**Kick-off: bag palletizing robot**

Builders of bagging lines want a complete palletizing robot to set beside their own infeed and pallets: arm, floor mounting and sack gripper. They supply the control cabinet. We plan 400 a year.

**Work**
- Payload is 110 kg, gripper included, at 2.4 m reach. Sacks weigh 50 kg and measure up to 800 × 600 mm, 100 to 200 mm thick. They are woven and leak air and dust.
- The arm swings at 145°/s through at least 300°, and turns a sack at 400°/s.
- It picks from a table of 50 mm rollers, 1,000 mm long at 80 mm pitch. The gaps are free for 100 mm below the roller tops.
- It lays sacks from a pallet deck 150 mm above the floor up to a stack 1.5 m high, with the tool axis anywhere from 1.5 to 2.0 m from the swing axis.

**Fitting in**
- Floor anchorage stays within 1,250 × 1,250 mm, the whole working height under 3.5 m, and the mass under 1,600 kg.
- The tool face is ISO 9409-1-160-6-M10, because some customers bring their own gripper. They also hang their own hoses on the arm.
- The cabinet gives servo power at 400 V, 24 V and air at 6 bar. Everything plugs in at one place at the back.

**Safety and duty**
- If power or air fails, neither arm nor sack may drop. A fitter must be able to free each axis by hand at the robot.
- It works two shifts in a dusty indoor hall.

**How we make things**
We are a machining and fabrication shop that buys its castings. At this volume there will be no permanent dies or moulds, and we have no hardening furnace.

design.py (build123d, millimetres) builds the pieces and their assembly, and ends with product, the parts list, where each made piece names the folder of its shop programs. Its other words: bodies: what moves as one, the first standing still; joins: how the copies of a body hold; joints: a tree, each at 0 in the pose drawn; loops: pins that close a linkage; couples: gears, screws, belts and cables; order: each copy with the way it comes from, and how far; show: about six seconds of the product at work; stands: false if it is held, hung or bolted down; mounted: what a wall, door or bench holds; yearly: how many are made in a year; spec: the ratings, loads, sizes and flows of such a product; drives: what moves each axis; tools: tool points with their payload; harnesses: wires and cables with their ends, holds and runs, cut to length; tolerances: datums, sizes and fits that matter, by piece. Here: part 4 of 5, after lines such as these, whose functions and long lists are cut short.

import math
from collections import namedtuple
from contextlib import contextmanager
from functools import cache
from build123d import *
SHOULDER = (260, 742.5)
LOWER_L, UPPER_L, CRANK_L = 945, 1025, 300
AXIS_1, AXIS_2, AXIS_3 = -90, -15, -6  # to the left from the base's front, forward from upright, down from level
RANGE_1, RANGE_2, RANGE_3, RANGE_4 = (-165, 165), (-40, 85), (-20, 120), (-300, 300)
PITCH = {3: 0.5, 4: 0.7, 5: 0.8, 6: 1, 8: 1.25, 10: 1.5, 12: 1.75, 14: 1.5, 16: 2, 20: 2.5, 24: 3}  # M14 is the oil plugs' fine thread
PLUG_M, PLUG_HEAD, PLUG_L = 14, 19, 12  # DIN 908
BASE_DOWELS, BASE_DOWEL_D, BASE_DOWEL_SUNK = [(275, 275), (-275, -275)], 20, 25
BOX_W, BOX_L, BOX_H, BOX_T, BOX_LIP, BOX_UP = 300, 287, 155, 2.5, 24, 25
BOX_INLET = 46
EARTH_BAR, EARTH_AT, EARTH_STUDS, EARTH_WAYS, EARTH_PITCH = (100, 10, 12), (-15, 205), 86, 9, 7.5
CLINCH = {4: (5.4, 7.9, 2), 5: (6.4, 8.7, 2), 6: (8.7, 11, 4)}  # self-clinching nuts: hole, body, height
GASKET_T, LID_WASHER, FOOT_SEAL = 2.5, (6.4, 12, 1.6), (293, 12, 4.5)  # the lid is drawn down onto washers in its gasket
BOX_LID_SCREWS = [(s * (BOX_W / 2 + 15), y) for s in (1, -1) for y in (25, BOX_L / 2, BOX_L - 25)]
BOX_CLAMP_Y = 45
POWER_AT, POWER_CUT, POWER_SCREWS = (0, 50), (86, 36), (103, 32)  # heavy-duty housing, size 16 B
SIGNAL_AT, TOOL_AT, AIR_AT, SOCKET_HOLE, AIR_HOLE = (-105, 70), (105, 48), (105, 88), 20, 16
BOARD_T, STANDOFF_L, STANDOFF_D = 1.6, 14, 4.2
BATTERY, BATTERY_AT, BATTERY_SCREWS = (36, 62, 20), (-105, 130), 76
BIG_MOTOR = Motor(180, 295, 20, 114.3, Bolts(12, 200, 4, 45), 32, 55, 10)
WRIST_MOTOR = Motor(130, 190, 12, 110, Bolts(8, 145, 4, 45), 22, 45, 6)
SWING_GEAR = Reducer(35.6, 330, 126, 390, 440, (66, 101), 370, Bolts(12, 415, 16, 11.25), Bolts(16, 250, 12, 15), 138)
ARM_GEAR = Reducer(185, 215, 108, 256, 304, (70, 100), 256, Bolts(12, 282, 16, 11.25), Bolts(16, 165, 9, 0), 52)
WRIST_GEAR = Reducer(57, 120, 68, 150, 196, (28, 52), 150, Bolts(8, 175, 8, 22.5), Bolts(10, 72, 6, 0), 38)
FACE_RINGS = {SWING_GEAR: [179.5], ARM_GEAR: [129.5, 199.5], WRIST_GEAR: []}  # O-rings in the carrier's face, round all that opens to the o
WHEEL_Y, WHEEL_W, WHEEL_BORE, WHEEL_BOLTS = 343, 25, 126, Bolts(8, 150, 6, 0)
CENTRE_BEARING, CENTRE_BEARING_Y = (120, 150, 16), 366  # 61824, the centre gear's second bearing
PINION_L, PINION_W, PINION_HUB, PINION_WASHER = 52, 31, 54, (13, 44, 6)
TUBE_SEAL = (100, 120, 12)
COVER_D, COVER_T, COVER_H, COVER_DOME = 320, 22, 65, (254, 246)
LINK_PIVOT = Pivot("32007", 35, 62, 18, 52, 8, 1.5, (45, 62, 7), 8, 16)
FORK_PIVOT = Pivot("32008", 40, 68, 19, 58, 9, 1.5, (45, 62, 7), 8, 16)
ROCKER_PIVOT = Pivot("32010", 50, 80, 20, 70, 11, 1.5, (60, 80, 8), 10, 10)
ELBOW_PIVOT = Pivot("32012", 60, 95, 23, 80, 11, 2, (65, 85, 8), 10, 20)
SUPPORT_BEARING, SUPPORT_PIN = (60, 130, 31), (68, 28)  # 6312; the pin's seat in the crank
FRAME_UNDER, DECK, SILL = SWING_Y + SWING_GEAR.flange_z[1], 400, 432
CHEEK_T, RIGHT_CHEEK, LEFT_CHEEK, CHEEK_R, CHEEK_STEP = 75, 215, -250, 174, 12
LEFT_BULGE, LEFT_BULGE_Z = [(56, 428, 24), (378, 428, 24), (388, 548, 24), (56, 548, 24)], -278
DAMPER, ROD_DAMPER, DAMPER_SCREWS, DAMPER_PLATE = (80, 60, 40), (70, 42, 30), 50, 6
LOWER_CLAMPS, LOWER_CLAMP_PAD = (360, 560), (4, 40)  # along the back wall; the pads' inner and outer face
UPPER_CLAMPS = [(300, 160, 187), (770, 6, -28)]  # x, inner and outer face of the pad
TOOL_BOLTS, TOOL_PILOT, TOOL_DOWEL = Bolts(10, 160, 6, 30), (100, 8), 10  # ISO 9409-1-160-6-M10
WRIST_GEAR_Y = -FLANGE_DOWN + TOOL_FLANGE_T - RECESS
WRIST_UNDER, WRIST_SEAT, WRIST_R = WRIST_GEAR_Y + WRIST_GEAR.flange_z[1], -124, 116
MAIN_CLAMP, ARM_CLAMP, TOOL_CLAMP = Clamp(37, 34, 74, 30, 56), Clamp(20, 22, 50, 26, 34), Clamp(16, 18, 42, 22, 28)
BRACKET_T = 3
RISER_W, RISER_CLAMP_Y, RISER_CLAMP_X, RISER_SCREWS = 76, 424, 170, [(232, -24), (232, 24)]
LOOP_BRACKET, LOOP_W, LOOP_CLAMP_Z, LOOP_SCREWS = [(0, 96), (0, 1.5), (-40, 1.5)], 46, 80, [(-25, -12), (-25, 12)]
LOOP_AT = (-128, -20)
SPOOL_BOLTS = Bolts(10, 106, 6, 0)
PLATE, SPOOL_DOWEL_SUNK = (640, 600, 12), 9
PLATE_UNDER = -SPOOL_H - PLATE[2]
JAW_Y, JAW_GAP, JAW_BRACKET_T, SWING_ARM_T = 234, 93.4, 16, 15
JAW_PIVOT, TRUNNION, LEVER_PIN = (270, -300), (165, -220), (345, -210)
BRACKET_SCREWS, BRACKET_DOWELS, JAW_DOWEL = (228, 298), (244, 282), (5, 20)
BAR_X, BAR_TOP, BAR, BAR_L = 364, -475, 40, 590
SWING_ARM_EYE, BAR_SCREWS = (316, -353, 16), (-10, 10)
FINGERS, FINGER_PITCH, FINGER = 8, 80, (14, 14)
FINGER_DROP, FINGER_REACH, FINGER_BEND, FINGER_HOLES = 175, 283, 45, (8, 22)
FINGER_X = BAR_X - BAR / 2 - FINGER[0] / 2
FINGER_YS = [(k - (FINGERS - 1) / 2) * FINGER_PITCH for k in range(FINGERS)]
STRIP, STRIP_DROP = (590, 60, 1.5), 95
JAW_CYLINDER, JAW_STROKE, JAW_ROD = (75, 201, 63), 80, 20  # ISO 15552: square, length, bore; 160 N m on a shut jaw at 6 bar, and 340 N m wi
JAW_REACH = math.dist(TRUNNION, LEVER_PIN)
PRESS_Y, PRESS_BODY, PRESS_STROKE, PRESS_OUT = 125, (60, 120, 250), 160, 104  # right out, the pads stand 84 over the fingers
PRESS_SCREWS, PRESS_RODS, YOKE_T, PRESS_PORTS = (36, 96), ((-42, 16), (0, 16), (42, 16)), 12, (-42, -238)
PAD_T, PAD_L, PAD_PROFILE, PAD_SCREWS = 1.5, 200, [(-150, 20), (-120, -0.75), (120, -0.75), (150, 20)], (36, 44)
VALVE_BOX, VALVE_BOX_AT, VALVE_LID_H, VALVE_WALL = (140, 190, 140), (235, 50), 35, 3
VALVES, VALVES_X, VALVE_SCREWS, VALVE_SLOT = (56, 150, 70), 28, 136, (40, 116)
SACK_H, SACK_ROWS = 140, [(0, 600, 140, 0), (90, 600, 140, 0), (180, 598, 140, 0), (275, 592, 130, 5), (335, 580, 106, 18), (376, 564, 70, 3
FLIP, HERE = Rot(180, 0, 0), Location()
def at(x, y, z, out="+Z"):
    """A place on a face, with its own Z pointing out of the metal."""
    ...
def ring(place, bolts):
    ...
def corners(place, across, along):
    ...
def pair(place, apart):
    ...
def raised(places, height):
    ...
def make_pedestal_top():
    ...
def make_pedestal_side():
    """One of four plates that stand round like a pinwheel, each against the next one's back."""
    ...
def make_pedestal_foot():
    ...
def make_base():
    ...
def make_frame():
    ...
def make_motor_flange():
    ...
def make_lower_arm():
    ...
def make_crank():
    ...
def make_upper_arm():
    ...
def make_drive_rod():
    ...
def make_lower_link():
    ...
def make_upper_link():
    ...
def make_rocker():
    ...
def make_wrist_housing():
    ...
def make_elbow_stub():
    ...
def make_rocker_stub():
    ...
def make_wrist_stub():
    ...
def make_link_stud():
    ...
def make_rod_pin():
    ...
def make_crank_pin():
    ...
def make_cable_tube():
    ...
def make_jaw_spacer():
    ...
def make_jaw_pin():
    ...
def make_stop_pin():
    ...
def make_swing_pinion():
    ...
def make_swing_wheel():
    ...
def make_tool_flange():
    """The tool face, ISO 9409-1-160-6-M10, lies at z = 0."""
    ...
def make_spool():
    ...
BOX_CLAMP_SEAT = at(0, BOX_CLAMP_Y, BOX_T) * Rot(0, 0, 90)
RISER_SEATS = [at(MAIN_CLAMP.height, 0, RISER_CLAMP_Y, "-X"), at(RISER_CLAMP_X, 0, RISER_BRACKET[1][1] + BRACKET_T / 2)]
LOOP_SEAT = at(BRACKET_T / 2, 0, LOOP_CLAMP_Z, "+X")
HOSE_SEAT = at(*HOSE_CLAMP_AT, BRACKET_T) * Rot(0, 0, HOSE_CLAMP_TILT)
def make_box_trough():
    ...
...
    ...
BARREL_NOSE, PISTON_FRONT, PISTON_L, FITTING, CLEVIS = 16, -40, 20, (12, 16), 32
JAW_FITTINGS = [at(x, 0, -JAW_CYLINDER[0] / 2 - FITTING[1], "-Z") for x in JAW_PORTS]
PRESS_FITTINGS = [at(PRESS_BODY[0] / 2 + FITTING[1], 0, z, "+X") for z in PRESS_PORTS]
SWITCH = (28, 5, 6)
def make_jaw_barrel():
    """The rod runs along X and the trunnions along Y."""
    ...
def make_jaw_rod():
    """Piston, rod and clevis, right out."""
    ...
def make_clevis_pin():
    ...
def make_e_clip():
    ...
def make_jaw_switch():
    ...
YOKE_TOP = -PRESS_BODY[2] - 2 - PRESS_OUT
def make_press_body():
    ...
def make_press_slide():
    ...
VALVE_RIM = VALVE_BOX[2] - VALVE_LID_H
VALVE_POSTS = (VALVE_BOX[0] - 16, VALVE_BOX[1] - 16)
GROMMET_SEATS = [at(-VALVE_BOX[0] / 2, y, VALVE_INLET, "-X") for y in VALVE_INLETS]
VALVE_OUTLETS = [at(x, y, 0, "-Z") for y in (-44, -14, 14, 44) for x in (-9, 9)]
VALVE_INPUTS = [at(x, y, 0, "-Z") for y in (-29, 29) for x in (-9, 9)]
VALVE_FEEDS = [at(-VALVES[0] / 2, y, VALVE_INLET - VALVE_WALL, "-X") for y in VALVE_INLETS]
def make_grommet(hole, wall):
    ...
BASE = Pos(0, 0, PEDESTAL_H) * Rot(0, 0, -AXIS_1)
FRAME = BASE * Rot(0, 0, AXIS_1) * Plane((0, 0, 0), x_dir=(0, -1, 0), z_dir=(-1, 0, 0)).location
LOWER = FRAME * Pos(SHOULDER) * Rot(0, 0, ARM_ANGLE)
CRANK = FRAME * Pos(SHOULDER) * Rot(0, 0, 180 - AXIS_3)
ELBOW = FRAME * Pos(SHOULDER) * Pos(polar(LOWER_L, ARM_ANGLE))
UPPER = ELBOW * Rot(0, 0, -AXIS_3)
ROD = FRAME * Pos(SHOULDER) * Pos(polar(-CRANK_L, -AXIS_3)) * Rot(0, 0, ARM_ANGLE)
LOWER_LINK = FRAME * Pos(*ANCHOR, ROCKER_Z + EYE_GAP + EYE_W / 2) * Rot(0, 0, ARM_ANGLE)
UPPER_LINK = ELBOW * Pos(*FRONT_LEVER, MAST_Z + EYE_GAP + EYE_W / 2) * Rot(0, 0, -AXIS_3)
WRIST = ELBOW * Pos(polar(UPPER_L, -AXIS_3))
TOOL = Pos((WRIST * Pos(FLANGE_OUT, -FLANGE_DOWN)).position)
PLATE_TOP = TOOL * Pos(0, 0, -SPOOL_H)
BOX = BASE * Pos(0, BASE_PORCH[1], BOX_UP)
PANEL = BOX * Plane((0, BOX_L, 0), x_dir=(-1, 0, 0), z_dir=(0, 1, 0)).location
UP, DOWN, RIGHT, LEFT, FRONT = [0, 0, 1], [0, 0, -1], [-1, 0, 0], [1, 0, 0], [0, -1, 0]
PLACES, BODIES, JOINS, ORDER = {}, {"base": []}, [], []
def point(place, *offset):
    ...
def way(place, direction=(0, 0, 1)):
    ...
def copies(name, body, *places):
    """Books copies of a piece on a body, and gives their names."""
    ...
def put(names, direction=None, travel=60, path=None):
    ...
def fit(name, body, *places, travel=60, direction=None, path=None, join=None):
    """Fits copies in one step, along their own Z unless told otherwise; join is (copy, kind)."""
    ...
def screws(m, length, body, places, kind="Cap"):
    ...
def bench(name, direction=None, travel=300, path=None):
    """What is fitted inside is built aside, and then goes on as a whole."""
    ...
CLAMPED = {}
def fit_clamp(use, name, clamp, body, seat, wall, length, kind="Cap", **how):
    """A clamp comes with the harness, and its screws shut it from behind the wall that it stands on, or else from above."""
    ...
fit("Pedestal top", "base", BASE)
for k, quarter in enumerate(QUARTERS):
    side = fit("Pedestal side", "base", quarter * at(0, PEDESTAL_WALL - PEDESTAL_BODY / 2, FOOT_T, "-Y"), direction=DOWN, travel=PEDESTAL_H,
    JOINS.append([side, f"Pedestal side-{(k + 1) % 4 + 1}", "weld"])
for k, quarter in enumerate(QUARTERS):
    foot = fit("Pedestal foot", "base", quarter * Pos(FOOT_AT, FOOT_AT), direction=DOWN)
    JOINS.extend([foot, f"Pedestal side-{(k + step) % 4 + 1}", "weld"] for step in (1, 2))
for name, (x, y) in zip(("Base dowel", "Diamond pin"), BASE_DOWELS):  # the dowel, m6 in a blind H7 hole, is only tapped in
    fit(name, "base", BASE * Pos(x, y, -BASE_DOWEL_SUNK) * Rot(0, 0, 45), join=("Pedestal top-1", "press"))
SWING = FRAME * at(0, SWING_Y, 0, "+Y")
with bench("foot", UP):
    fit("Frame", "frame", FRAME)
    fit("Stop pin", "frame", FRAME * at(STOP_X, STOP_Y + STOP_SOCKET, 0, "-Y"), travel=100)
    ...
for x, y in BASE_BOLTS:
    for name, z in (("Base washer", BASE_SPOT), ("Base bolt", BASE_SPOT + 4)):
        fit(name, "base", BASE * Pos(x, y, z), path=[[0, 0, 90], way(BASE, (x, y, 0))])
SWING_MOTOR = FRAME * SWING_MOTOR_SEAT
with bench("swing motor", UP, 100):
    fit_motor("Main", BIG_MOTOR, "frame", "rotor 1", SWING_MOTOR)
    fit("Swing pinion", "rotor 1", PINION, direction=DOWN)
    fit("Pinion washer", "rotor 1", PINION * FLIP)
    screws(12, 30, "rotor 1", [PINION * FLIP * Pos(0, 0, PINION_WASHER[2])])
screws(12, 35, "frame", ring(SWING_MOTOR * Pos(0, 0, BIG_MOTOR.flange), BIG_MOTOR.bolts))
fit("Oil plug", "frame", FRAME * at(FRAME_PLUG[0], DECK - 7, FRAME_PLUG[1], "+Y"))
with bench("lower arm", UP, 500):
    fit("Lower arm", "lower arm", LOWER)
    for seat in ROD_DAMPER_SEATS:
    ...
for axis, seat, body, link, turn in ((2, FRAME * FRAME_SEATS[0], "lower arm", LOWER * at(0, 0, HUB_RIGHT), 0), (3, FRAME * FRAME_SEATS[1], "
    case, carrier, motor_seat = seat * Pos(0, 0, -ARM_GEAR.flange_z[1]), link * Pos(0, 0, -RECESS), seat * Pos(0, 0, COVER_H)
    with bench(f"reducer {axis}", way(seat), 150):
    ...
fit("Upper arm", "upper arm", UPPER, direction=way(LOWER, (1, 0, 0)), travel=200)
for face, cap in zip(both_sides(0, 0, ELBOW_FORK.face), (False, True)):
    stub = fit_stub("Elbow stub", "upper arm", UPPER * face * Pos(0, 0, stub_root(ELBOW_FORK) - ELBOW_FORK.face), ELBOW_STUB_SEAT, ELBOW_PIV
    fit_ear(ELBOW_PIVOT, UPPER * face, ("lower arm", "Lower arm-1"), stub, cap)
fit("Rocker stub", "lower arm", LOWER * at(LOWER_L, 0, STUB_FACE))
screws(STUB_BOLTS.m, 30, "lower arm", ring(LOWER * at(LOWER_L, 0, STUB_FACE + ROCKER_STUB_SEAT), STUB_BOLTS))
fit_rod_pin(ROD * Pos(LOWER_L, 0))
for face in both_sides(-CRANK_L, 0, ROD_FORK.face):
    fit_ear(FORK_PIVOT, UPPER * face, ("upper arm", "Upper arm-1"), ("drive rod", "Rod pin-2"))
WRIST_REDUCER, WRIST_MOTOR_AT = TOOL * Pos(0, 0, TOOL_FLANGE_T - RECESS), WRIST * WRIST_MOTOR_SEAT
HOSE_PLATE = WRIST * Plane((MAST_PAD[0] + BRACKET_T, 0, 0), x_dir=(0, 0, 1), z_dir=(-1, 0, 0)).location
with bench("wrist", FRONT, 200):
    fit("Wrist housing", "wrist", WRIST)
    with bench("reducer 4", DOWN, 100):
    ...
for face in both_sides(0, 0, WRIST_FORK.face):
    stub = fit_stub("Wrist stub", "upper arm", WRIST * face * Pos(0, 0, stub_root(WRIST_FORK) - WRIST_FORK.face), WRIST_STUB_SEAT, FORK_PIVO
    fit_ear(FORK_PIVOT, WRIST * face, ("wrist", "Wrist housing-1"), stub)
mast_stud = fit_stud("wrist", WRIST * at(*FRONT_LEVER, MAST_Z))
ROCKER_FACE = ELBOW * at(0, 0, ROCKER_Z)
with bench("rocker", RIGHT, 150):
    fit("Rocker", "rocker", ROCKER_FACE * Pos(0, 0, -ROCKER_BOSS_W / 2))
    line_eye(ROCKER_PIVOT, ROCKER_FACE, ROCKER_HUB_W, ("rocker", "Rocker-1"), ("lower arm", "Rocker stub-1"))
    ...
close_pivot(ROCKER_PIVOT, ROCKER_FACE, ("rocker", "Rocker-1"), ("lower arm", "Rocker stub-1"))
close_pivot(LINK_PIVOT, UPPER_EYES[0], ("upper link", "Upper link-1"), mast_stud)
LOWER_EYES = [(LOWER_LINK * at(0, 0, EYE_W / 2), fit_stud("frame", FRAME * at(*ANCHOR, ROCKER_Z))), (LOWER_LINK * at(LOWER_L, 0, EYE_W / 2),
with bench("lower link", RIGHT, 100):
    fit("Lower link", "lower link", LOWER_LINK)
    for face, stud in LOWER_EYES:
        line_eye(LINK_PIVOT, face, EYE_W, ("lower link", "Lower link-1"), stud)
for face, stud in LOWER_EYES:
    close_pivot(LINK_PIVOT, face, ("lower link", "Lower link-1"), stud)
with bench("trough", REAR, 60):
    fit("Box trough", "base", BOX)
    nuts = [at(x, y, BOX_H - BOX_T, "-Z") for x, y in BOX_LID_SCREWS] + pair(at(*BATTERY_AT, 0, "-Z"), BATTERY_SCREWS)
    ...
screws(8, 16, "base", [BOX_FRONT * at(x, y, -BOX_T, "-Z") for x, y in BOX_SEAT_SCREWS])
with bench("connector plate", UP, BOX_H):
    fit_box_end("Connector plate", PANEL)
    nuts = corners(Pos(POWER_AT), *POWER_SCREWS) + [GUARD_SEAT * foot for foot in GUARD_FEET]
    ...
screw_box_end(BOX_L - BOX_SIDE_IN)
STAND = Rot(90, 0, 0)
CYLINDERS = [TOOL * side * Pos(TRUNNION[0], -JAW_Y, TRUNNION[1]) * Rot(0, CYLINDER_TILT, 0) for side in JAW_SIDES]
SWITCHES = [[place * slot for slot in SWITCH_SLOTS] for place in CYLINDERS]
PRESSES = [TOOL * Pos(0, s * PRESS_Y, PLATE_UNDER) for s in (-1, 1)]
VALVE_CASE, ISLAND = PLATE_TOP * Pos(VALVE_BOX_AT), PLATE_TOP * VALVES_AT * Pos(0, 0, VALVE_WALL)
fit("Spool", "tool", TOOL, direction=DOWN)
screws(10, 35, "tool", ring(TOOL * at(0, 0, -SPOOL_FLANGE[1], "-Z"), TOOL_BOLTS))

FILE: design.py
with bench("gripper", DOWN, 200):
    fit("Gripper plate", "tool", PLATE_TOP)
    for n, press in enumerate(PRESSES, 1):
        put(copies("Press cylinder", "tool", press) + copies("Press slide", f"press {n}", press), DOWN)
    screws(8, 30, "tool", [PLATE_TOP * place for place in PRESS_HOLES])
    for n, (side, cylinder, switches) in enumerate(zip((TOOL * side for side in JAW_SIDES), CYLINDERS, SWITCHES), 1):
        jaw = f"jaw {n}"
        with bench(jaw, DOWN, 100):
            fit("Finger bar", jaw, side * Pos(BAR_X, 0, BAR_TOP))
            fit("Finger", jaw, *[side * Pos(FINGER_X, y, BAR_TOP) for y in FINGER_YS], direction=way(side, (-1, 0, 0)))
            inside = FINGER_X - FINGER[0] / 2
            fit("Side strip", jaw, side * at(inside, 0, BAR_TOP - STRIP_DROP, "-X"))
            screws(6, 30, jaw, [side * at(inside - STRIP[2], y, BAR_TOP - z, "-X") for y in FINGER_YS for z in FINGER_HOLES])
            for arm_name, y in (("Lever arm", -JAW_Y), ("Swing arm", JAW_Y)):
                middle = side * Pos(0, y) * STAND
                fit("Jaw dowel", jaw, side * Pos(BAR_X, y, BAR_TOP - JAW_DOWEL[1] / 2), join=(f"Finger bar-{n}", "press"))
                arm = fit(arm_name, jaw, middle, direction=UP)
                screws(8, 55, jaw, [side * at(BAR_X + x, y, BAR_TOP - BAR, "-Z") for x in BAR_SCREWS])
                fit("Jaw pin", jaw, middle * Pos(JAW_PIVOT), direction=way(middle, (0, 0, -1)), travel=100, join=(arm, "press"))
                fit("Jaw spacer", jaw, middle * Pos(*JAW_PIVOT, SWING_ARM_T / 2))
            clevis = side * Pos(0, -JAW_Y) * STAND * Pos(LEVER_PIN)
            fit("Clevis bush", jaw, clevis, join=(f"Lever arm-{n}", "press"))
            put(copies("Jaw cylinder", f"jaw barrel {n}", cylinder) + copies("Jaw switch", f"jaw barrel {n}", *switches) + copies("Jaw piston", f"jaw piston {n}", cylinder), UP)
            pin = fit("Clevis pin", f"jaw piston {n}", clevis)
            fit("E-clip", f"jaw piston {n}", clevis * Pos(0, 0, -CLEVIS / 2 - 1.3) * Rot(0, 0, 180), direction=way(side, (1, 0, 0)), travel=30, join=(pin, "snap"))
            for bracket_name, y, spots in (("Cylinder bracket", -JAW_Y, (JAW_PIVOT, TRUNNION)), ("Plain bracket", JAW_Y, (JAW_PIVOT,))):
                for s, out in ((1, "-Z"), (-1, "+Z")):
                    middle = side * Pos(0, y) * STAND
                    with bench(f"{bracket_name} {n}{out[0]}".lower(), way(middle, (0, 0, s)), 60):
                        bracket = fit(bracket_name, "tool", middle * Pos(0, 0, s * BRACKET_OFFSET))
                        fit("Flanged bush", "tool", *[middle * at(*spot, s * JAW_GAP / 2, out) for spot in spots], join=(bracket, "press"))
        screws(8, 30, "tool", [PLATE_TOP * place for place in BRACKET_HOLES[8 * n - 8:8 * n]])
    fit("Jaw dowel", "tool", *[PLATE_TOP * place for place in raised(BRACKET_PINS, -JAW_DOWEL[1])], join=("Gripper plate-1", "press"))
    fit("Loop bracket", "tool", PLATE_TOP * Pos(LOOP_AT))
    screws(6, 12, "tool", [PLATE_TOP * Pos(LOOP_AT) * Pos(*spot, BRACKET_T) for spot in LOOP_SCREWS])
    fit("Valve box", "tool", VALVE_CASE)
    fit("Valve island", "tool", ISLAND, travel=120)
    screws(6, 25, "tool", pair(PLATE_TOP * VALVES_AT * at(0, 0, -PLATE[2], "-Z"), VALVE_SCREWS))
    fit("Grommet", "tool", *[VALVE_CASE * seat for seat in GROMMET_SEATS], join=("Valve box-1", "snap"))
screws(10, 30, "tool", ring(TOOL * at(0, 0, PLATE_UNDER, "-Z"), SPOOL_BOLTS))
for n, press in enumerate(PRESSES, 1):
    yoke = press * Pos(0, 0, YOKE_TOP - YOKE_T)
    with bench(f"pad {n}", path=[[0, 0, -30], [0, (2 * n - 3) * 400, 0]]):
        fit("Press pad", f"press {n}", yoke)
        fit("Pad facing", f"press {n}", yoke * at(0, 0, -PAD_T, "-Z"), join=(f"Press pad-{n}", "glue"))
    screws(5, 10, f"press {n}", corners(yoke * at(0, 0, -PAD_T, "-Z"), *PAD_SCREWS), "Button")

# ---- The harness is made up and tested on the bench, drawn in with its plugs on, and clamped with each axis at mid travel
fit_clamp("box", "Box clamp", MAIN_CLAMP, "base", BOX * BOX_CLAMP_SEAT, None, 70, travel=BOX_H)
RISER = FRAME * at(0, 0, 0, "+Y")
with bench("riser", path=[way(FRAME, (0, 50, 0)), way(FRAME, (500, 0, 0))]):
    fit("Riser bracket", "frame", RISER)
    fit_clamp("riser", "Main clamp", MAIN_CLAMP, "frame", RISER * RISER_SEATS[0], BRACKET_T, 50)
    fit_clamp("sill", "Arm clamp", ARM_CLAMP, "frame", RISER * RISER_SEATS[1], BRACKET_T, 35)
screws(8, 16, "frame", [FRAME * at(x, SILL + BRACKET_T, z, "+Y") for x, z in RISER_SCREWS])
for n, x, moves in zip((1, 2), LOWER_CLAMPS, ([(0, -12, 0), (-LOWER_CLAMPS[0], 0, 0), (0, -300, 0)], [(0, -8, 0), (240, 0, 0), (0, -200, 0)])):
    fit_clamp(f"lower{n}", "Arm clamp", ARM_CLAMP, "lower arm", LOWER * at(x, LOWER_CLAMP_PAD[0], 0, "-Y"), LOWER_CLAMP_PAD[1] - LOWER_CLAMP_PAD[0], 70, "Countersunk", path=[way(LOWER, move) for move in moves])
for n, (x, inner, outer), length, moves in zip((1, 2), UPPER_CLAMPS, (60, 70), ([(0, -30, 0), (-130, 0, 0), (0, -150, 0), (200, -50, 0)], [(0, 8, 0), (0, 150, 0)])):
    fit_clamp(f"upper{n}", "Arm clamp", ARM_CLAMP, "upper arm", UPPER * at(x, inner, 0, "-Y" if outer > inner else "+Y"), abs(outer - inner), length, "Countersunk", path=[way(UPPER, move) for move in moves])
fit_clamp("mast", "Tool clamp", TOOL_CLAMP, "wrist", HOSE_PLATE * HOSE_SEAT, BRACKET_T, 35)
fit_clamp("plate", "Tool clamp", TOOL_CLAMP, "tool", PLATE_TOP * Pos(LOOP_AT) * LOOP_SEAT, BRACKET_T, 35, direction=FRONT, travel=300)

# ---- Lids go on when the harnesses are laid
fit("Valve lid", "tool", VALVE_CASE * Pos(0, 0, VALVE_RIM))
screws(4, 40, "tool", corners(VALVE_CASE * Pos(0, 0, VALVE_BOX[2] - 5), *VALVE_POSTS))
lid_screws = [BOX * Pos(x, y, BOX_H) for x, y in BOX_LID_SCREWS]
fit("Lid gasket", "base", BOX * Pos(0, 0, BOX_H - (GASKET_T - LID_WASHER[2]) / 2))
fit("Lid washer", "base", *lid_screws)
fit("Box lid", "base", BOX * Pos(0, 0, BOX_H + LID_WASHER[2]))
screws(5, 10, "base", raised(lid_screws, LID_WASHER[2] + BOX_T), "Button")
SACK_AT = TOOL * Pos(0, 0, BAR_TOP - FINGER_DROP + (FINGER[0] + SACK_H) / 2)
fit("Sack", "sack", SACK_AT, direction=FRONT, travel=800)


# ======== Electrics and air. The controller, with its drives, stop circuit and a fuse for each rail, stands in a cabinet of its own.
# Rails: four 3 x 400 V drive outputs (14 A rated and 33 A peak to motors 1 to 3, 3 A and 9 A to motor 4), on the power socket's 40 A poles;
#   24 V 4 A for the brakes, at the power socket: LIFT through the stop circuit's contacts, and +24V for the release buttons through a key switch, or from the portable battery in the cabinet's place;
#   24 V 0.3 A for the measuring board, at signal socket 1, backed by the 3.6 V battery;
#   24 V 0.5 A for the gripper, at signal socket 2; air at 6 bar, at the union.
# Motor n and brake n: one screened servo cable, whose jacket ends in the box; its cores go on to the power socket and to J2 of the brake board,
#   its earth core and its screen to the earth bar. Resolver n: J(n+1) of the measuring board, whose pin 7 earths the screen to the box.
#   Valves and jaw switches: the controller's I/O, by the 10-core tool cable. SHUT1 also goes out when the air falls below 5 bar, and the controller then stops a loaded arm.
# All cables are made for torsion, 450 degrees each way on 0.5 m, and run in a loose braid through the tube of axis 1, where they take 165 degrees on 0.35 m.
def end(on, place, by, **more):
    return {"on": on, "by": by, "at": point(place), "out": way(place), **more}


def socket_end(copy, spot, depth, by):
    return end("Connector plate-1", PANEL * at(*spot, -depth, "-Z"), by, drawn=copy)


def breakout(place, spot, along):
    return {"at": point(place, *spot), "along": way(place, along)}


def led(place, *spots):
    return [point(place, *spot) for spot in spots]


def hose(size, d, start, finish):
    return {"kind": f"PU hose {size} blue", "d": d, "from": start, "to": finish}


def motor_cores(n):
    """Net, its pole in the box, colour, section and current."""
    section, amps, brake_amps = (0.75, 3, 0.5) if n == 4 else (4, 14, 0.9)
    phases = [(f"{phase}{n}", f"power.{3 * n - 3 + k}", colour, section, amps) for k, (phase, colour) in enumerate(zip("UVW", ("brown", "black", "grey")), 1)]
    return [*phases, ("PE", f"earth.{2 * n}", "green-yellow", section, 0), (f"BRAKE{n}", f"brakes.{n}", "red", 0.5, brake_amps), ("GND", f"brakes.{n + 4}", "blue", 0.5, brake_amps),
            (f"SCREEN{n}", f"earth.{2 * n + 1}", "green", 0.75, 0)]


def motor_cables(n):
    cores = motor_cores(n)
    windings = zip(("EXC", "GND", f"SIN{n}_P", f"SIN{n}_N", f"COS{n}_P", f"COS{n}_N", "PE"), ("white", "brown", "green", "yellow", "grey", "pink", "black"))
    return [{"kind": f"4x{cores[0][3]} screened torsion robot cable 600 V with brake pair and drain wire", "d": 9 if n == 4 else 13, "from": "jackets", "to": f"motor{n}",
             "cores": [[net, str(10 * n + k), str(k), f"{colour} {section} mm2", amps] for k, (net, _, colour, section, amps) in enumerate(cores, 1)]},
            {"kind": "6x0.25 screened torsion robot cable, twisted pairs and drain wire", "d": 6.1, "from": f"input{n}", "to": f"resolver{n}",
             "cores": [[net, str(k), str(k), colour, 0.035] for k, (net, colour) in enumerate(windings, 1)]}]


MOTOR_CASES = [(f"Main motor case-{n}", place, BIG_MOTOR, "M23") for n, place in enumerate(PLACES["Main motor case"], 1)] + [("Wrist motor case-1", WRIST_MOTOR_AT, WRIST_MOTOR, "M17")]
TOOL_CORES = zip(("+24V_IO", "0V_IO", "JAW1", "JAW2", "PRESS1", "PRESS2", "SHUT1", "SHUT2", "OPEN1", "OPEN2"), ("brown", "blue", "white", "green", "yellow", "grey", "pink", "red", "black", "violet"))
ARM_HARNESS = {
    "name": "Manipulator", "after": "@gripper",
    "ends": {"power": socket_end("Power socket-1", POWER_AT, POWER_DEPTH, "heavy-duty 19") | {"amps": 40},
             "tool": socket_end("Signal socket-2", TOOL_AT, SOCKET_DEPTH, "M23 12"),
             "air": end("Air union-1", PANEL * at(*AIR_AT, -SOCKET_DEPTH, "-Z"), "fitting"),
             "earth": end("Earth bar-1", BOX * Pos(EARTH_AT) * at(0, -EARTH_BAR[1] / 2, BOX_T + 7, "-Y"), "ferrule", row=way(BOX, (1, 0, 0)), pitch=EARTH_PITCH),
             "jackets": {"by": "strip", **breakout(BOX, (0, BOX_CLAMP_Y + 65, BOX_T + MAIN_CLAMP.height), (0, 1, 0))},
             "supply": {"board": "Brake board-1", "ref": "J1"},
             "brakes": {"board": "Brake board-1", "ref": "J2"},
             **{f"input{n}": {"board": "Measuring board-1", "ref": f"J{n + 1}", "keyed": "numbered sleeves"} for n in range(1, 5)},
             **{f"{use}{n}": end(case, place * socket, f"{plug} {pins}", keyed="numbered sleeves")
                for n, (case, place, motor, plug) in enumerate(MOTOR_CASES, 1) for use, socket, pins in zip(("motor", "resolver"), motor_sockets(motor), (7, 12))},
             "valves": end("Valve island-1", ISLAND * VALVE_FEEDS[0], "M12 12"),
             "feed": end("Valve island-1", ISLAND * VALVE_FEEDS[1], "fitting")},
    "holds": {"fan": breakout(BOX, (0, BOX_CLAMP_Y + 30, BOX_T + MAIN_CLAMP.height), (0, 1, 0)), **CLAMPED},
    "runs": [["jackets", 35, "fan"], ["tool", 235, "fan"], ["air", 240, "fan"], ["power", 160, "jackets"], ["earth", 100, "jackets"], *({"via": [start, 175, "jackets"], "cover": "ties"} for start in ("supply", "brakes")),
             *([f"input{n}", length, *led(BOX, (20 + 18 * n, 150, 60 + 8 * n), (15, 140, 55)), "fan"] for n, length in enumerate((310, 150, 225, 255), 1)),
             ["fan", 30, "box"],
             {"via": ["box", 980, *led(BOX, (0, -15, BOX_T + MAIN_CLAMP.height)), *led(BASE, (0, 250, 65), (0, 100, 70), (0, 10, 150), (0, 0, 300)), "riser"], "cover": "braid"},
             *({"via": ["riser", length, *led(FRAME, (-15, 495, 35), (-70, 490, 125), (x, 480, 140)), f"{use}1"], "cover": "white sleeve"} for use, x, length in (("motor", -140, 395), ("resolver", -180, 435))),
             *({"via": ["riser", length, *led(FRAME, (25, 500, s * 30), (150, 495, s * 62), (x, 484, s * 150), (x, 486, s * (cheek + 10)), (x + 30, 570, s * (cheek + 110))), f"{use}{n}"], "cover": "black sleeve"}
               for n, s, cheek, lengths in ((2, 1, RIGHT_CHEEK, (760, 730)), (3, -1, -LEFT_BULGE_Z, (770, 790)))
               for use, x, length in zip(("motor", "resolver"), (220 + 15 * s, 220 - 15 * s), lengths)),
             {"via": ["riser", 240, *led(FRAME, (30, 500, 0)), "sill", 720, *led(FRAME, (260, 530, 0), (285, 620, 0), (*SHOULDER, 0)), *led(LOWER, (170, -25, 0)), "lower1", 202, "lower2",
                      770, *led(LOWER, (780, -18, 0), (LOWER_L, 0, 0)), *led(UPPER, (130, 90, 0)), "upper1", 490, "upper2"], "cover": "braid"},
             *(["upper2", length, *led(WRIST, (-40, 0, -5), (60, y / 2, -25), (130, y, -75)), f"{use}4"] for use, y, length in (("motor", -16, 460), ("resolver", -46, 485))),
             {"via": ["upper2", 680, *led(WRIST, (-40, 0, 8), (70, 15, 10), (115, 55, 75), (140, 95, 160), (215, 115, 200)), "mast",
                      1000, *led(TOOL, (-340, -30, 170), (-330, -20, 20), (-220, -20, 60), (-140, -20, 50)), "plate"], "cover": "ties"},
             *(["plate", length, *led(PLATE_TOP, (-90, 40, 20), (0, 100, 25)), *led(VALVE_CASE * seat, (0, 0, 20)), name] for name, seat, length in zip(("valves", "feed"), GROMMET_SEATS, (425, 460)))],
    "wires": [["PE", "power.19", "earth.1", "4 mm2 green-yellow flex", 0]]
    + [[net, f"jackets.{10 * n + k}", pole, f"{section} mm2 {colour} flex 600 V", amps] for n in range(1, 5) for k, (net, pole, colour, section, amps) in enumerate(motor_cores(n), 1)]
    + [[net, f"power.{12 + k}", f"supply.{k}", f"0.75 mm2 {colour}", amps] for k, (net, colour, amps) in enumerate((("+24V", "red", 3.2), ("LIFT", "orange", 3.2), ("GND", "blue", 1.6), ("GND", "blue", 1.6)), 1)],
    "cables": [*(cable for n in range(1, 5) for cable in motor_cables(n)),
               {"kind": "10x0.25 torsion robot cable", "d": 6.8, "from": "tool", "to": "valves", "cores": [[net, str(k), str(k), colour, 0.2] for k, (net, colour) in enumerate(TOOL_CORES, 1)]},
               hose("10x6.5", 10, "air", "feed")]}
HARNESSES = [
    ARM_HARNESS,
    {"name": "Serial link", "after": "@connector plate",
     "ends": {"socket": socket_end("Signal socket-1", SIGNAL_AT, SOCKET_DEPTH, "M23 12"), "board": {"board": "Measuring board-1", "ref": "J1"}},
     "runs": [["socket", 100, "board"]],
     "cables": [{"kind": "4x0.25 screened cable, twisted pairs and drain wire", "d": 5.3, "from": "socket", "to": "board",
                 "cores": [[net, str(k), str(k), colour, 0.1] for k, (net, colour) in enumerate(zip(("GND", "+24V", "A", "B", "PE"), ("white", "brown", "green", "yellow", "black")), 1)]}]},
    {"name": "Battery lead", "after": "@connector plate",
     "ends": {"cell": end("Battery-1", PLACES["Battery"][0] * at(0, BATTERY[1] / 2, BATTERY[2] / 2, "+Y"), "lead"), "board": {"board": "Measuring board-1", "ref": "J6"}},
     "runs": [{"via": ["cell", 260, *led(BOX, (-85, 225, 8), (25, 225, 8), (45, 205, 38)), "board"], "cover": "twisted"}],
     "wires": [["BAT", "cell.1", "board.1", "AWG24 red", 0.01], ["GND", "cell.2", "board.2", "AWG24 black", 0.01]]}]


def gripper_line(name, start, finish, length, spots, cable):
    HARNESSES.append({"name": name, "after": "@gripper", "ends": {"island": start, "unit": finish}, "runs": [["island", length, *led(PLATE_TOP, *spots), "unit"]], "cables": [cable]})


LINE_LENGTHS = [((455, 590), (435, 315), (445, 540)), ((640, 540), (395, 260), (575, 655))]  # jaw hoses, press hoses, switch leads
JAW_WAYS = [[(250, -20, -110), (200, -170, -215)], [(200, 150, -75), (0, 300, -90), (-90, 290, -200)]]
NEAR_PORT_WAY = [(220, 120, -110), (120, 200, -230), (20, 234, -250)]  # to the back of the second cylinder
for n, (cylinder, switches, press, spots, (jaw_l, press_l, lead_l)) in enumerate(zip(CYLINDERS, SWITCHES, PRESSES, JAW_WAYS, LINE_LENGTHS), 1):
    for k, stroke in enumerate(("in", "out")):
        gripper_line(f"Jaw {n} {stroke}", end("Valve island-1", ISLAND * VALVE_OUTLETS[6 * n - 6 + k], "fitting"), end(f"Jaw cylinder-{n}", cylinder * JAW_FITTINGS[k], "fitting"),
                     jaw_l[k], NEAR_PORT_WAY if (n, stroke) == (2, "out") else spots, hose("6x4", 6, "island", "unit"))
        gripper_line(f"Press {n} {stroke}", end("Valve island-1", ISLAND * VALVE_OUTLETS[2 * n + 1 - k], "fitting"), end(f"Press cylinder-{n}", press * PRESS_FITTINGS[1 - k], "fitting"),
                     press_l[k], [], hose("6x4", 6, "island", "unit"))
    for k, (state, switch) in enumerate(zip(("shut", "open"), switches)):
        gripper_line(f"Jaw {n} {state} switch", end("Valve island-1", ISLAND * VALVE_INPUTS[2 * n - 2 + k], "M8 3", keyed="numbered sleeves"), end(f"Jaw switch-{2 * n - 1 + k}", switch * at(-10, 0, -SWITCH[2], "-Z"), "lead"),
                     lead_l[k], NEAR_PORT_WAY[:2] if (n, state) == (2, "shut") else spots, {"kind": "3x0.14 cable", "d": 3.5, "from": "island", "to": "unit", "amps": 0.02})


# ======== Parts list
WHITE, DARK, STEEL, ALUMINIUM, RUBBER = "#e9eaec paint", "#3a3d48 paint", "steel", "aluminium", "black rubber"
MADE = [("mild steel S235", "#484c56 paint", ["Pedestal top", "Pedestal side", "Pedestal foot"]),
        ("ductile iron", WHITE, ["Base", "Frame", "Motor flange", "Lower arm", "Crank", "Upper arm", "Drive rod"]),
        ("aluminium A356", WHITE, ["Lower link", "Upper link", "Rocker", "Wrist housing"]),
        ("alloy steel 42CrMo4", STEEL, ["Elbow stub", "Rocker stub", "Wrist stub", "Link stud", "Rod pin", "Crank pin"]),
        ("alloy steel 42CrMo4", STEEL, ["Swing pinion", "Swing wheel"]),  # cut at 30 HRC and never quenched, so the teeth stay true; 540 MPa on the flanks at peak torque, of 700
        ("mild steel S235", WHITE, ["Stop pin"]),  # in an overrun it bends, takes up the energy of the swing, and is changed
        ("steel C45", "nickel", ["Tool flange", "Cable tube", "Jaw pin"]),
        ("stainless steel 304", "stainless steel", ["Box trough", "Box front", "Connector plate", "Button guard", "Box lid", "Finger", "Side strip", "Press pad"]),
        ("rubber NBR", RUBBER, ["Pad facing"]),
        ("mild steel S235", WHITE, ["Riser bracket", "Hose bracket", "Loop bracket"]),
        ("foam", RUBBER, ["Lid gasket"]),
        ("FR4", "green plastic", ["Brake board", "Measuring board"]),
        ("aluminium 6061-T6", DARK, ["Gripper plate", "Finger bar"]),
        ("aluminium 6061-T6", "#555a6e paint", ["Plain bracket", "Cylinder bracket"]),
        ("aluminium 6061-T6", ALUMINIUM, ["Spool", "Swing arm", "Lever arm", "Jaw spacer"])]
PIECES = {name: {"folder": name.lower().replace(" ", "_"), "material": material, "finish": finish} for material, finish, names in MADE for name in names}


def threads(places, m, depth, pitch=None, male=False):
    return [{"male": male, "d": m, "pitch": pitch or PITCH[m], "from": point(place), "to": point(place, 0, 0, -depth)} for place in places]


def buy(name, what, finish=STEEL, material="steel", **more):
    PIECES[name] = {"bought": what, "finish": finish, "material": material, **more}


for size, motor, what, grams in (("Main", BIG_MOTOR, "AC servo motor 400 V 5.5 kW, 26 N m rated at 2000 rpm, 60 N m peak, 4000 rpm at most, with resolver and 24 V 32 N m brake", (6500, 10000, 6000, 3200, 300)),
                                 ("Wrist", WRIST_MOTOR, "AC servo motor 400 V 1.5 kW, 4.8 N m rated at 3000 rpm, 13 N m peak, 4000 rpm at most, with resolver and 24 V 8 N m brake", (2200, 3200, 1900, 1100, 200))):
    for part, finish, material, weight in zip(("case", "stator", "rotor", "brake", "resolver"), (WHITE, "copper", STEEL, "blackened steel", "brass"), (ALUMINIUM, *["steel"] * 4), grams):
        buy(f"{size} motor {part}", what, finish, material, grams=weight)
    PIECES[f"{size} motor rotor"]["threads"] = threads([at(0, 0, -motor.shaft_l, "-Z")], motor.bolts.m, 28)
for size, gear, what, grams in (("Swing", SWING_GEAR, "hollow cycloidal reducer 35.6:1, 3100 N m, with main bearings and output seal (RV-320C class)", (30000, 45000, 4000)),
                                ("Arm", ARM_GEAR, "two-stage cycloidal reducer 185:1, 3700 N m at 15 rpm and 4200 N m at 10 rpm, with main bearings and output seal (RV-380N class)", (15000, 28000, 1100)),
                                ("Wrist", WRIST_GEAR, "two-stage cycloidal reducer 57:1, 410 N m, with main bearings and output seal (RV-40E class)", (4000, 5100, 300))):
    for part, finish, weight in zip(("case", "carrier", "input"), (WHITE, STEEL, STEEL), grams):
        buy(f"{size} reducer {part}", what, finish, grams=weight)
    if gear in CARRIER_THREAD:
        PIECES[f"{size} reducer carrier"]["threads"] = threads(ring(FLIP, gear.output_bolts), gear.output_bolts.m, CARRIER_THREAD[gear])
PIECES["Swing reducer input"]["threads"] = threads(ring(at(0, 0, WHEEL_SEAT), WHEEL_BOLTS), WHEEL_BOLTS.m, 16)
for pivot in (LINK_PIVOT, FORK_PIVOT, ROCKER_PIVOT, ELBOW_PIVOT):
    for part in ("Cup", "Cone"):
        buy(f"{part} {pivot.name}", f"taper roller bearing {pivot.name} X, {pivot.d} x {pivot.outer} x {pivot.width}")
    buy(f"Locknut M{pivot.d}", f"slotted locknut KM{pivot.d // 5}", threads=threads([at(0, 0, pivot.nut_h)], pivot.d, pivot.nut_h, pivot.pitch))
    buy(f"End cap {pivot.outer}", f"sealing end cap VK {pivot.outer} x {pivot.cap}", WHITE, "rubber NBR")
for size in (FORK_PIVOT.seal, ROCKER_PIVOT.seal, ELBOW_PIVOT.seal, TUBE_SEAL):
    buy("Lip seal {}x{}x{}".format(*size), "radial shaft seal DIN 3760 {} x {} x {}".format(*size), RUBBER, "rubber NBR")
for pilot in (SWING_GEAR.pilot, ARM_GEAR.pilot, WRIST_GEAR.pilot, BIG_MOTOR.pilot, WRIST_MOTOR.pilot, *FACE_RINGS[SWING_GEAR], *FACE_RINGS[ARM_GEAR]):
    # named by its bore as fitted; the next smaller stock size is bought
    buy(f"O-ring {pilot:.0f}", f"ORING {pilot - ORING_GROOVE[0] - ORING_CORD:g}x{ORING_CORD}", RUBBER, "rubber NBR")
for name, clamp in (("Main clamp", MAIN_CLAMP), ("Arm clamp", ARM_CLAMP), ("Tool clamp", TOOL_CLAMP)):
    buy(name, f"hinged cable clamp {clamp.bore} with rubber liner and two M6 inserts in its cap", "black plastic", "PA6", threads=threads(clamp_inserts(clamp), 6, CLAMP_THREAD))
buy("Box clamp", f"hinged cable clamp {MAIN_CLAMP.bore} with rubber liner", "black plastic", "PA6")
for name, m, what in (("Signal socket", SOCKET_HOLE, "M23 panel socket, 12 poles"), ("Air union", AIR_HOLE, "push-in bulkhead union for 10 mm hose")):
    buy(name, what, "nickel", "brass", threads=threads([HERE], m, SOCKET_DEPTH, 1.5, male=True))
    buy(f"Panel nut M{m}", f"panel nut M{m} x 1.5", "nickel", "brass", threads=threads([at(0, 0, 4)], m, 4, 1.5))
for part in ("outer", "inner"):
    buy(f"Support bearing {part}", "sealed ball bearing 6312-2RS C3, 60 x 130 x 31")
    buy(f"Centre bearing {part}", "ball bearing 61824, 120 x 150 x 16")
buy("Oil plug", "screw plug DIN 908 M14 x 1.5 with seal", "blackened steel", threads=threads([HERE], PLUG_M, PLUG_L, male=True))

for name, size, grams in (("Damper", DAMPER, 410), ("Rod damper", ROD_DAMPER, 210)):  # painted with the arm
    buy(name, "polyurethane damper {} x {} x {}, 95 Shore A, bonded to a steel plate".format(*size), WHITE, "TPU", grams=grams)
buy("Diamond pin", "hardened and ground diamond locating pin 20 x 60, shank r6")
buy("Earth bar", "brass earth bar with nine screw terminals to 6 mm2", "brass", "brass")
buy("Foot seal", "self-adhesive EPDM foam tape 12 x 4.5, 293 long", RUBBER, "foam")
buy("Main grommet", "split rubber grommet 38 in 46", RUBBER, "rubber EPDM")
buy("Pinion washer", "shaft end washer {} x {} x {}".format(*PINION_WASHER))
buy("Power socket", "modular heavy-duty panel socket size 16 B: three modules of four poles 830 V 40 A, one of six poles 16 A, and leading earth", "grey paint", ALUMINIUM, grams=250)
buy("Button cap", "silicone push-button cap 14", RUBBER, "silicone")
buy("Battery", "lithium backup battery 3.6 V in holder, with leads", "black plastic", "ABS", grams=70)
buy("Flanged bush", "flanged plain bearing bush 20 x 23 x 16.5", "brass", "bronze")
buy("Clevis bush", "wrapped plain bearing bush ISO 3547 16 x 18 x 15, PTFE lined", "brass", "bronze")
JAW_UNIT = "pneumatic cylinder ISO 15552 63 x 80 with front trunnions, rod clevis, push-in fittings, two 24 V piston sensors clamped in its slots, and a 2140 N end lock, which a spring sets at full stroke and the opening air lifts"
buy("Jaw cylinder", JAW_UNIT, ALUMINIUM, ALUMINIUM, grams=1900)
buy("Jaw piston", JAW_UNIT, grams=850)
buy("Jaw switch", JAW_UNIT, "black plastic", "PA6")
buy("Clevis pin", "grooved clevis pin 16 x 36")
PRESS_UNIT = "guided pneumatic cylinder 40 x 160 with push-in fittings"
buy("Press cylinder", PRESS_UNIT, ALUMINIUM, ALUMINIUM, grams=2600, threads=threads(corners(HERE, *PRESS_SCREWS), 8, 20))
buy("Press slide", PRESS_UNIT, grams=1200, threads=threads(corners(at(0, 0, YOKE_TOP), *PAD_SCREWS), 5, YOKE_T))
buy("Valve box", "ABS enclosure 190 x 140 x 140", "#d5d8de plastic", "ABS", threads=threads(corners(at(0, 0, VALVE_RIM), *VALVE_POSTS), 4, 14))
buy("Valve lid", "lid of the ABS enclosure 190 x 140", "#d5d8de plastic", "ABS")
buy("Valve island", "manifold of four 5/2 spring-return solenoid valves 24 V 1 W, two of them behind regulators set to 3 bar, with silencers, four switch inputs, a pressure-holding check valve and, ahead of it, a 5 bar pressure switch through which the first switch input is fed",
    ALUMINIUM, ALUMINIUM, grams=1230, threads=threads(pair(FLIP, VALVE_SCREWS), 6, 16))
buy("Grommet", "rubber grommet 17 in 25", RUBBER, "rubber EPDM")
buy("Sack", "woven sack, filled, 50 kg", "#c9a860 fabric", "fabric", grams=50000, prop=True)
PIECES.update({name: {"bought": standard} for name, standard in (("Base bolt", "ISO4017 M24x80"), ("Base washer", "ISO7089 M24"), ("Base dowel", "ISO2338 20x60"), ("Tool dowel", "ISO2338 10x24"),
                                                                 ("Jaw dowel", "ISO2338 5x20"), ("E-clip", "DIN6799 12"), ("Standoff", "STANDOFF M3x14"), *((f"Clinch nut M{m}", f"CLINCH M{m}") for m in CLINCH),
                                                                 ("Lid washer", "ISO7089 M6"), ("Earth stud", "STUD M5x16"), ("Earth nut", "ISO7040 M5"))})
for name in ("Standoff", "Earth stud", *(f"Clinch nut M{m}" for m in CLINCH)):  # the hardened kinds that are made for stainless sheet
    PIECES[name].update(material="hardened stainless steel", finish="stainless steel")
SCREW_STANDARDS = {"Cap": "ISO4762", "Button": "ISO7380", "Countersunk": "ISO10642"}
PIECES.update({name: {"bought": f"{SCREW_STANDARDS[name.split()[0]]} {name.split()[-1]}"} for name in PLACES if " screw M" in name})
for size in ("M12x70", "M12x40", "M12x35", "M8x40"):  # painted with the arm
    PIECES[f"Cap screw {size}"]["finish"] = WHITE


# ======== Motion
def joint(name, on, moves, place, axis=LEFT, kind="hinge", **more):
    return {"name": name, "type": kind, "on": on, "moves": moves, "at": point(place), "axis": axis, **more}


def from_pose(limits, pose):
    return [limit - pose for limit in limits]


def loop(a, b, place, axis=LEFT):
    return {"between": [a, b], "at": point(place), "axis": axis}


def geared(follower, axis, ratio, size, n):
    return {"follows": follower, "drive": axis, "ratio": ratio, "between": [f"{size} reducer input-{n}", f"{size} reducer carrier-{n}"], "unit": True}


def servo(axis, size, n, rated, peak, speed):
    return {"joint": axis, "by": [f"{size} motor stator-{n}", f"{size} motor rotor-{n}"], "rated": rated, "peak": peak, "speed": speed, "brake": True}


# The controller keeps the arms between 20 and 160 degrees apart, so each shoulder axis has its whole range with the other at the middle angle of that range.
# It also keeps the gripper off the pedestal and the arm. The robot works inside a fence, which is left out.
JOINTS = [joint("axis 1", "base", "frame", SWING, UP, range=from_pose(RANGE_1, AXIS_1)),
          joint("axis 2", "frame", "lower arm", LOWER, range=from_pose(RANGE_2, AXIS_2), after={"axis 3": sum(RANGE_2) / 2 - AXIS_3}),
          joint("axis 3", "frame", "crank", CRANK, range=from_pose(RANGE_3, AXIS_3), after={"axis 2": sum(RANGE_3) / 2 - AXIS_2}),
          joint("elbow", "lower arm", "upper arm", ELBOW),
          joint("crank pin", "crank", "drive rod", ROD),
          joint("rocker", "lower arm", "rocker", ROCKER_FACE),
          joint("anchor", "frame", "lower link", LOWER_LINK),
          joint("rocker pin", "rocker", "upper link", UPPER_LINK),
          joint("wrist pivot", "upper arm", "wrist", WRIST),
          joint("axis 4", "wrist", "tool", TOOL, UP, range=RANGE_4),
          joint("centre gear", "frame", "centre gear", SWING, UP),
          joint("rotor 1", "frame", "rotor 1", SWING_MOTOR, UP),
          joint("rotor 2", "frame", "rotor 2", PLACES["Main motor rotor"][1]),
          joint("rotor 3", "frame", "rotor 3", PLACES["Main motor rotor"][2]),
          joint("rotor 4", "wrist", "rotor 4", WRIST_MOTOR_AT, UP)]
LOOPS = [loop("drive rod", "upper arm", ROD * Pos(LOWER_L, 0)), loop("lower link", "rocker", LOWER_LINK * Pos(LOWER_L, 0)), loop("upper link", "wrist", UPPER_LINK * Pos(UPPER_L, 0))]
# Motor torque x ratio x 0.8 (axis 1) or 0.83; the shoulder reducers bear it at the 10 rpm that a cycle averages.
DRIVES = [servo("axis 1", "Main", 1, 2300, 5300, 145), servo("axis 2", "Main", 2, 3990, 9200, 110), servo("axis 3", "Main", 3, 3990, 9200, 120), servo("axis 4", "Wrist", 1, 210, 600, 400)]
for n, (side, cylinder, press) in enumerate(zip((TOOL * side for side in JAW_SIDES), CYLINDERS, PRESSES), 1):
    JOINTS += [joint(f"jaw {n}", "tool", f"jaw {n}", side * Pos(JAW_PIVOT[0], -JAW_Y, JAW_PIVOT[1]), FRONT),
               joint(f"trunnion {n}", "tool", f"jaw barrel {n}", cylinder, FRONT),
               joint(f"jaw stroke {n}", f"jaw barrel {n}", f"jaw piston {n}", cylinder, way(cylinder, (-1, 0, 0)), "slide", range=[0, JAW_STROKE]),
               joint(f"press {n}", "tool", f"press {n}", press, UP, "slide", range=[PRESS_OUT - PRESS_STROKE, PRESS_OUT])]
    LOOPS.append(loop(f"jaw piston {n}", f"jaw {n}", cylinder * Pos(JAW_REACH, 0), FRONT))
    DRIVES += [{"joint": f"jaw stroke {n}", "by": [f"Jaw cylinder-{n}", f"Jaw piston-{n}"], "rated": 1550, "peak": 1870, "speed": 250},  # at 5 and 6 bar; without current or air the end lock holds the jaw shut
               {"joint": f"press {n}", "by": [f"Press cylinder-{n}", f"Press slide-{n}"], "rated": 375, "peak": 375, "speed": 300}]  # at 3 bar: rubber and fingers hold the sack with 900 N, against 770 N in the fastest swing
JAWS_OPEN = {"jaw stroke 1": JAW_STROKE, "jaw stroke 2": JAW_STROKE}
JOINTS.append(joint("drop", "tool", "sack", SACK_AT, DOWN, "slide", range=[0, 300], loose=True, after=JAWS_OPEN))  # the sack only lies on the fingers, and falls freely

if __name__ == "__main__":
    assembly = Compound(children=[
        PLACES["Pedestal top"][0] * make_pedestal_top(),  # Pedestal top-1
        *[place * make_pedestal_side() for place in PLACES["Pedestal side"]],  # Pedestal side
        *[place * make_pedestal_foot() for place in PLACES["Pedestal foot"]],  # Pedestal foot
        PLACES["Base dowel"][0] * make_dowel(BASE_DOWEL_D, 60),  # Base dowel-1
        PLACES["Diamond pin"][0] * make_diamond_pin(BASE_DOWEL_D, 60),  # Diamond pin-1
        PLACES["Frame"][0] * make_frame(),  # Frame-1
        PLACES["Stop pin"][0] * make_stop_pin(),  # Stop pin-1
        *[place * make_damper(DAMPER) for place in PLACES["Damper"]],  # Damper
        PLACES["Swing reducer case"][0] * make_reducer_case(SWING_GEAR),  # Swing reducer case-1
        PLACES["Swing reducer carrier"][0] * make_reducer_carrier(SWING_GEAR),  # Swing reducer carrier-1
        PLACES["Swing reducer input"][0] * make_centre_gear(),  # Swing reducer input-1
        PLACES["O-ring 370"][0] * make_oring(SWING_GEAR.pilot),  # O-ring 370-1
        PLACES["O-ring 180"][0] * make_oring(FACE_RINGS[SWING_GEAR][0]),  # O-ring 180-1
        PLACES["Swing wheel"][0] * make_swing_wheel(),  # Swing wheel-1
        PLACES["Centre bearing outer"][0] * make_ball_race(CENTRE_BEARING, outer=True),  # Centre bearing outer-1
        PLACES["Centre bearing inner"][0] * make_ball_race(CENTRE_BEARING, outer=False),  # Centre bearing inner-1
        PLACES["Base"][0] * make_base(),  # Base-1
        PLACES["Cable tube"][0] * make_cable_tube(),  # Cable tube-1
        *[place * make_oil_plug() for place in PLACES["Oil plug"]],  # Oil plug
        PLACES["Lip seal 100x120x12"][0] * make_lip_seal(*TUBE_SEAL),  # Lip seal 100x120x12-1
        *[place * make_ring(25, 44, 4) for place in PLACES["Base washer"]],  # Base washer
        *[place * make_base_bolt() for place in PLACES["Base bolt"]],  # Base bolt
        *[place * make_motor_case(BIG_MOTOR) for place in PLACES["Main motor case"]],  # Main motor case
        *[place * make_motor_stator(BIG_MOTOR) for place in PLACES["Main motor stator"]],  # Main motor stator
        *[place * make_motor_brake(BIG_MOTOR) for place in PLACES["Main motor brake"]],  # Main motor brake
        *[place * make_motor_resolver(BIG_MOTOR) for place in PLACES["Main motor resolver"]],  # Main motor resolver
        *[place * make_motor_rotor(BIG_MOTOR) for place in PLACES["Main motor rotor"]],  # Main motor rotor
        *[place * make_oring(BIG_MOTOR.pilot) for place in PLACES["O-ring 114"]],  # O-ring 114
        PLACES["Swing pinion"][0] * make_swing_pinion(),  # Swing pinion-1
        PLACES["Pinion washer"][0] * make_ring(*PINION_WASHER),  # Pinion washer-1
        PLACES["Riser bracket"][0] * make_riser_bracket(),  # Riser bracket-1
        PLACES["Main clamp"][0] * make_cable_clamp(MAIN_CLAMP),  # Main clamp-1
        PLACES["Box clamp"][0] * make_cable_clamp(MAIN_CLAMP, False),  # Box clamp-1
        *[place * make_cable_clamp(ARM_CLAMP) for place in PLACES["Arm clamp"]],  # Arm clamp
        PLACES["Lower arm"][0] * make_lower_arm(),  # Lower arm-1
        *[place * make_damper(ROD_DAMPER) for place in PLACES["Rod damper"]],  # Rod damper
        PLACES["Support bearing outer"][0] * make_ball_race(SUPPORT_BEARING, outer=True),  # Support bearing outer-1
        PLACES["Support bearing inner"][0] * make_ball_race(SUPPORT_BEARING, outer=False),  # Support bearing inner-1
        PLACES["Crank"][0] * make_crank(),  # Crank-1
        PLACES["Crank pin"][0] * make_crank_pin(),  # Crank pin-1
        PLACES["Drive rod"][0] * make_drive_rod(),  # Drive rod-1
        *[place * make_rod_pin() for place in PLACES["Rod pin"]],  # Rod pin
        *[place * make_lip_seal(*FORK_PIVOT.seal) for place in PLACES["Lip seal 45x62x7"]],  # Lip seal 45x62x7
        *[place * make_bearing_cup(FORK_PIVOT) for place in PLACES["Cup 32008"]],  # Cup 32008
        *[place * make_bearing_cone(FORK_PIVOT) for place in PLACES["Cone 32008"]],  # Cone 32008
        *[place * make_locknut(FORK_PIVOT) for place in PLACES["Locknut M40"]],  # Locknut M40
        *[place * make_end_cap(FORK_PIVOT) for place in PLACES["End cap 68"]],  # End cap 68
        *[place * make_reducer_case(ARM_GEAR) for place in PLACES["Arm reducer case"]],  # Arm reducer case
        *[place * make_reducer_carrier(ARM_GEAR) for place in PLACES["Arm reducer carrier"]],  # Arm reducer carrier
        *[place * make_input_gear(ARM_GEAR, BIG_MOTOR, ARM_GEAR.flange_z[1] + COVER_H) for place in PLACES["Arm reducer input"]],  # Arm reducer input
        *[place * make_oring(ARM_GEAR.pilot) for place in PLACES["O-ring 256"]],  # O-ring 256
        *[place * make_oring(FACE_RINGS[ARM_GEAR][0]) for place in PLACES["O-ring 130"]],  # O-ring 130
        *[place * make_oring(FACE_RINGS[ARM_GEAR][1]) for place in PLACES["O-ring 200"]],  # O-ring 200
        *[place * make_motor_flange() for place in PLACES["Motor flange"]],  # Motor flange
        PLACES["Upper arm"][0] * make_upper_arm(),  # Upper arm-1
        PLACES["Rocker stub"][0] * make_rocker_stub(),  # Rocker stub-1
        *[place * make_lip_seal(*ELBOW_PIVOT.seal) for place in PLACES["Lip seal 65x85x8"]],  # Lip seal 65x85x8
        *[place * make_bearing_cup(ELBOW_PIVOT) for place in PLACES["Cup 32012"]],  # Cup 32012
        *[place * make_bearing_cone(ELBOW_PIVOT) for place in PLACES["Cone 32012"]],  # Cone 32012
        *[place * make_locknut(ELBOW_PIVOT) for place in PLACES["Locknut M60"]],  # Locknut M60
        *[place * make_elbow_stub() for place in PLACES["Elbow stub"]],  # Elbow stub
        PLACES["End cap 95"][0] * make_end_cap(ELBOW_PIVOT),  # End cap 95-1
        PLACES["Wrist housing"][0] * make_wrist_housing(),  # Wrist housing-1
        PLACES["Wrist reducer case"][0] * make_reducer_case(WRIST_GEAR),  # Wrist reducer case-1
        PLACES["Wrist reducer carrier"][0] * make_reducer_carrier(WRIST_GEAR),  # Wrist reducer carrier-1
        PLACES["Wrist reducer input"][0] * make_input_gear(WRIST_GEAR, WRIST_MOTOR, WRIST_SEAT - WRIST_GEAR_Y),  # Wrist reducer input-1
        PLACES["O-ring 150"][0] * make_oring(WRIST_GEAR.pilot),  # O-ring 150-1
        PLACES["Tool flange"][0] * make_tool_flange(),  # Tool flange-1
        PLACES["Tool dowel"][0] * make_dowel(TOOL_DOWEL, 24),  # Tool dowel-1
        PLACES["Wrist motor case"][0] * make_motor_case(WRIST_MOTOR),  # Wrist motor case-1
        PLACES["Wrist motor stator"][0] * make_motor_stator(WRIST_MOTOR),  # Wrist motor stator-1
        PLACES["Wrist motor brake"][0] * make_motor_brake(WRIST_MOTOR),  # Wrist motor brake-1
        PLACES["Wrist motor resolver"][0] * make_motor_resolver(WRIST_MOTOR),  # Wrist motor resolver-1
        PLACES["Wrist motor rotor"][0] * make_motor_rotor(WRIST_MOTOR),  # Wrist motor rotor-1
        PLACES["O-ring 110"][0] * make_oring(WRIST_MOTOR.pilot),  # O-ring 110-1
        PLACES["Hose bracket"][0] * make_hose_bracket(),  # Hose bracket-1
        *[place * make_cable_clamp(TOOL_CLAMP) for place in PLACES["Tool clamp"]],  # Tool clamp
        *[place * make_wrist_stub() for place in PLACES["Wrist stub"]],  # Wrist stub
        *[place * make_link_stud() for place in PLACES["Link stud"]],  # Link stud
        PLACES["Rocker"][0] * make_rocker(),  # Rocker-1
        *[place * make_bearing_cup(ROCKER_PIVOT) for place in PLACES["Cup 32010"]],  # Cup 32010
        *[place * make_bearing_cone(ROCKER_PIVOT) for place in PLACES["Cone 32010"]],  # Cone 32010
        PLACES["Lip seal 60x80x8"][0] * make_lip_seal(*ROCKER_PIVOT.seal),  # Lip seal 60x80x8-1
        PLACES["Upper link"][0] * make_upper_link(),  # Upper link-1
        *[place * make_bearing_cup(LINK_PIVOT) for place in PLACES["Cup 32007"]],  # Cup 32007
        *[place * make_bearing_cone(LINK_PIVOT) for place in PLACES["Cone 32007"]],  # Cone 32007
        *[place * make_locknut(LINK_PIVOT) for place in PLACES["Locknut M35"]],  # Locknut M35
        *[place * make_end_cap(LINK_PIVOT) for place in PLACES["End cap 62"]],  # End cap 62
        PLACES["Locknut M50"][0] * make_locknut(ROCKER_PIVOT),  # Locknut M50-1
        PLACES["End cap 80"][0] * make_end_cap(ROCKER_PIVOT),  # End cap 80-1
        PLACES["Lower link"][0] * make_lower_link(),  # Lower link-1
        PLACES["Box trough"][0] * make_box_trough(),  # Box trough-1
        *[place * make_clinch_nut(5) for place in PLACES["Clinch nut M5"]],  # Clinch nut M5
        *[place * make_clinch_nut(6) for place in PLACES["Clinch nut M6"]],  # Clinch nut M6
        *[place * make_earth_stud() for place in PLACES["Earth stud"]],  # Earth stud
        PLACES["Earth bar"][0] * make_earth_bar(),  # Earth bar-1
        *[place * make_foot_seal() for place in PLACES["Foot seal"]],  # Foot seal
        PLACES["Box front"][0] * make_box_front(),  # Box front-1
        PLACES["Main grommet"][0] * make_grommet(BOX_INLET, BOX_T),  # Main grommet-1
        *[place * make_ring(3, STANDOFF_D, STANDOFF_L) for place in PLACES["Standoff"]],  # Standoff
        PLACES["Measuring board"][0] * make_measuring_board(),  # Measuring board-1
        PLACES["Battery"][0] * make_battery(),  # Battery-1
        PLACES["Connector plate"][0] * make_connector_plate(),  # Connector plate-1
        *[place * make_clinch_nut(4) for place in PLACES["Clinch nut M4"]],  # Clinch nut M4
        *[place * make_button_cap() for place in PLACES["Button cap"]],  # Button cap
        PLACES["Button guard"][0] * make_button_guard(),  # Button guard-1
        PLACES["Brake board"][0] * make_brake_board(),  # Brake board-1
        PLACES["Power socket"][0] * make_power_socket(),  # Power socket-1
        *[place * make_bulkhead(SOCKET_HOLE) for place in PLACES["Signal socket"]],  # Signal socket
        *[place * make_panel_nut(SOCKET_HOLE) for place in PLACES["Panel nut M20"]],  # Panel nut M20
        PLACES["Air union"][0] * make_bulkhead(AIR_HOLE),  # Air union-1
        PLACES["Panel nut M16"][0] * make_panel_nut(AIR_HOLE),  # Panel nut M16-1
        PLACES["Spool"][0] * make_spool(),  # Spool-1
        PLACES["Gripper plate"][0] * make_gripper_plate(),  # Gripper plate-1
        *[place * make_press_body() for place in PLACES["Press cylinder"]],  # Press cylinder
        *[place * make_press_slide() for place in PLACES["Press slide"]],  # Press slide
        *[place * make_finger_bar() for place in PLACES["Finger bar"]],  # Finger bar
        *[place * make_finger() for place in PLACES["Finger"]],  # Finger
        *[place * make_side_strip() for place in PLACES["Side strip"]],  # Side strip
        *[place * make_dowel(*JAW_DOWEL) for place in PLACES["Jaw dowel"]],  # Jaw dowel
        *[place * make_lever_arm() for place in PLACES["Lever arm"]],  # Lever arm
        *[place * make_jaw_pin() for place in PLACES["Jaw pin"]],  # Jaw pin
        *[place * make_jaw_spacer() for place in PLACES["Jaw spacer"]],  # Jaw spacer
        *[place * make_swing_arm() for place in PLACES["Swing arm"]],  # Swing arm
        *[place * make_jaw_barrel() for place in PLACES["Jaw cylinder"]],  # Jaw cylinder
        *[place * make_jaw_switch() for place in PLACES["Jaw switch"]],  # Jaw switch
        *[place * make_jaw_rod() for place in PLACES["Jaw piston"]],  # Jaw piston
        *[place * make_clevis_pin() for place in PLACES["Clevis pin"]],  # Clevis pin
        *[place * make_e_clip() for place in PLACES["E-clip"]],  # E-clip
        *[place * make_cylinder_bracket() for place in PLACES["Cylinder bracket"]],  # Cylinder bracket
        *[place * make_flanged_bush() for place in PLACES["Flanged bush"]],  # Flanged bush
        *[place * make_clevis_bush() for place in PLACES["Clevis bush"]],  # Clevis bush
        *[place * make_plain_bracket() for place in PLACES["Plain bracket"]],  # Plain bracket
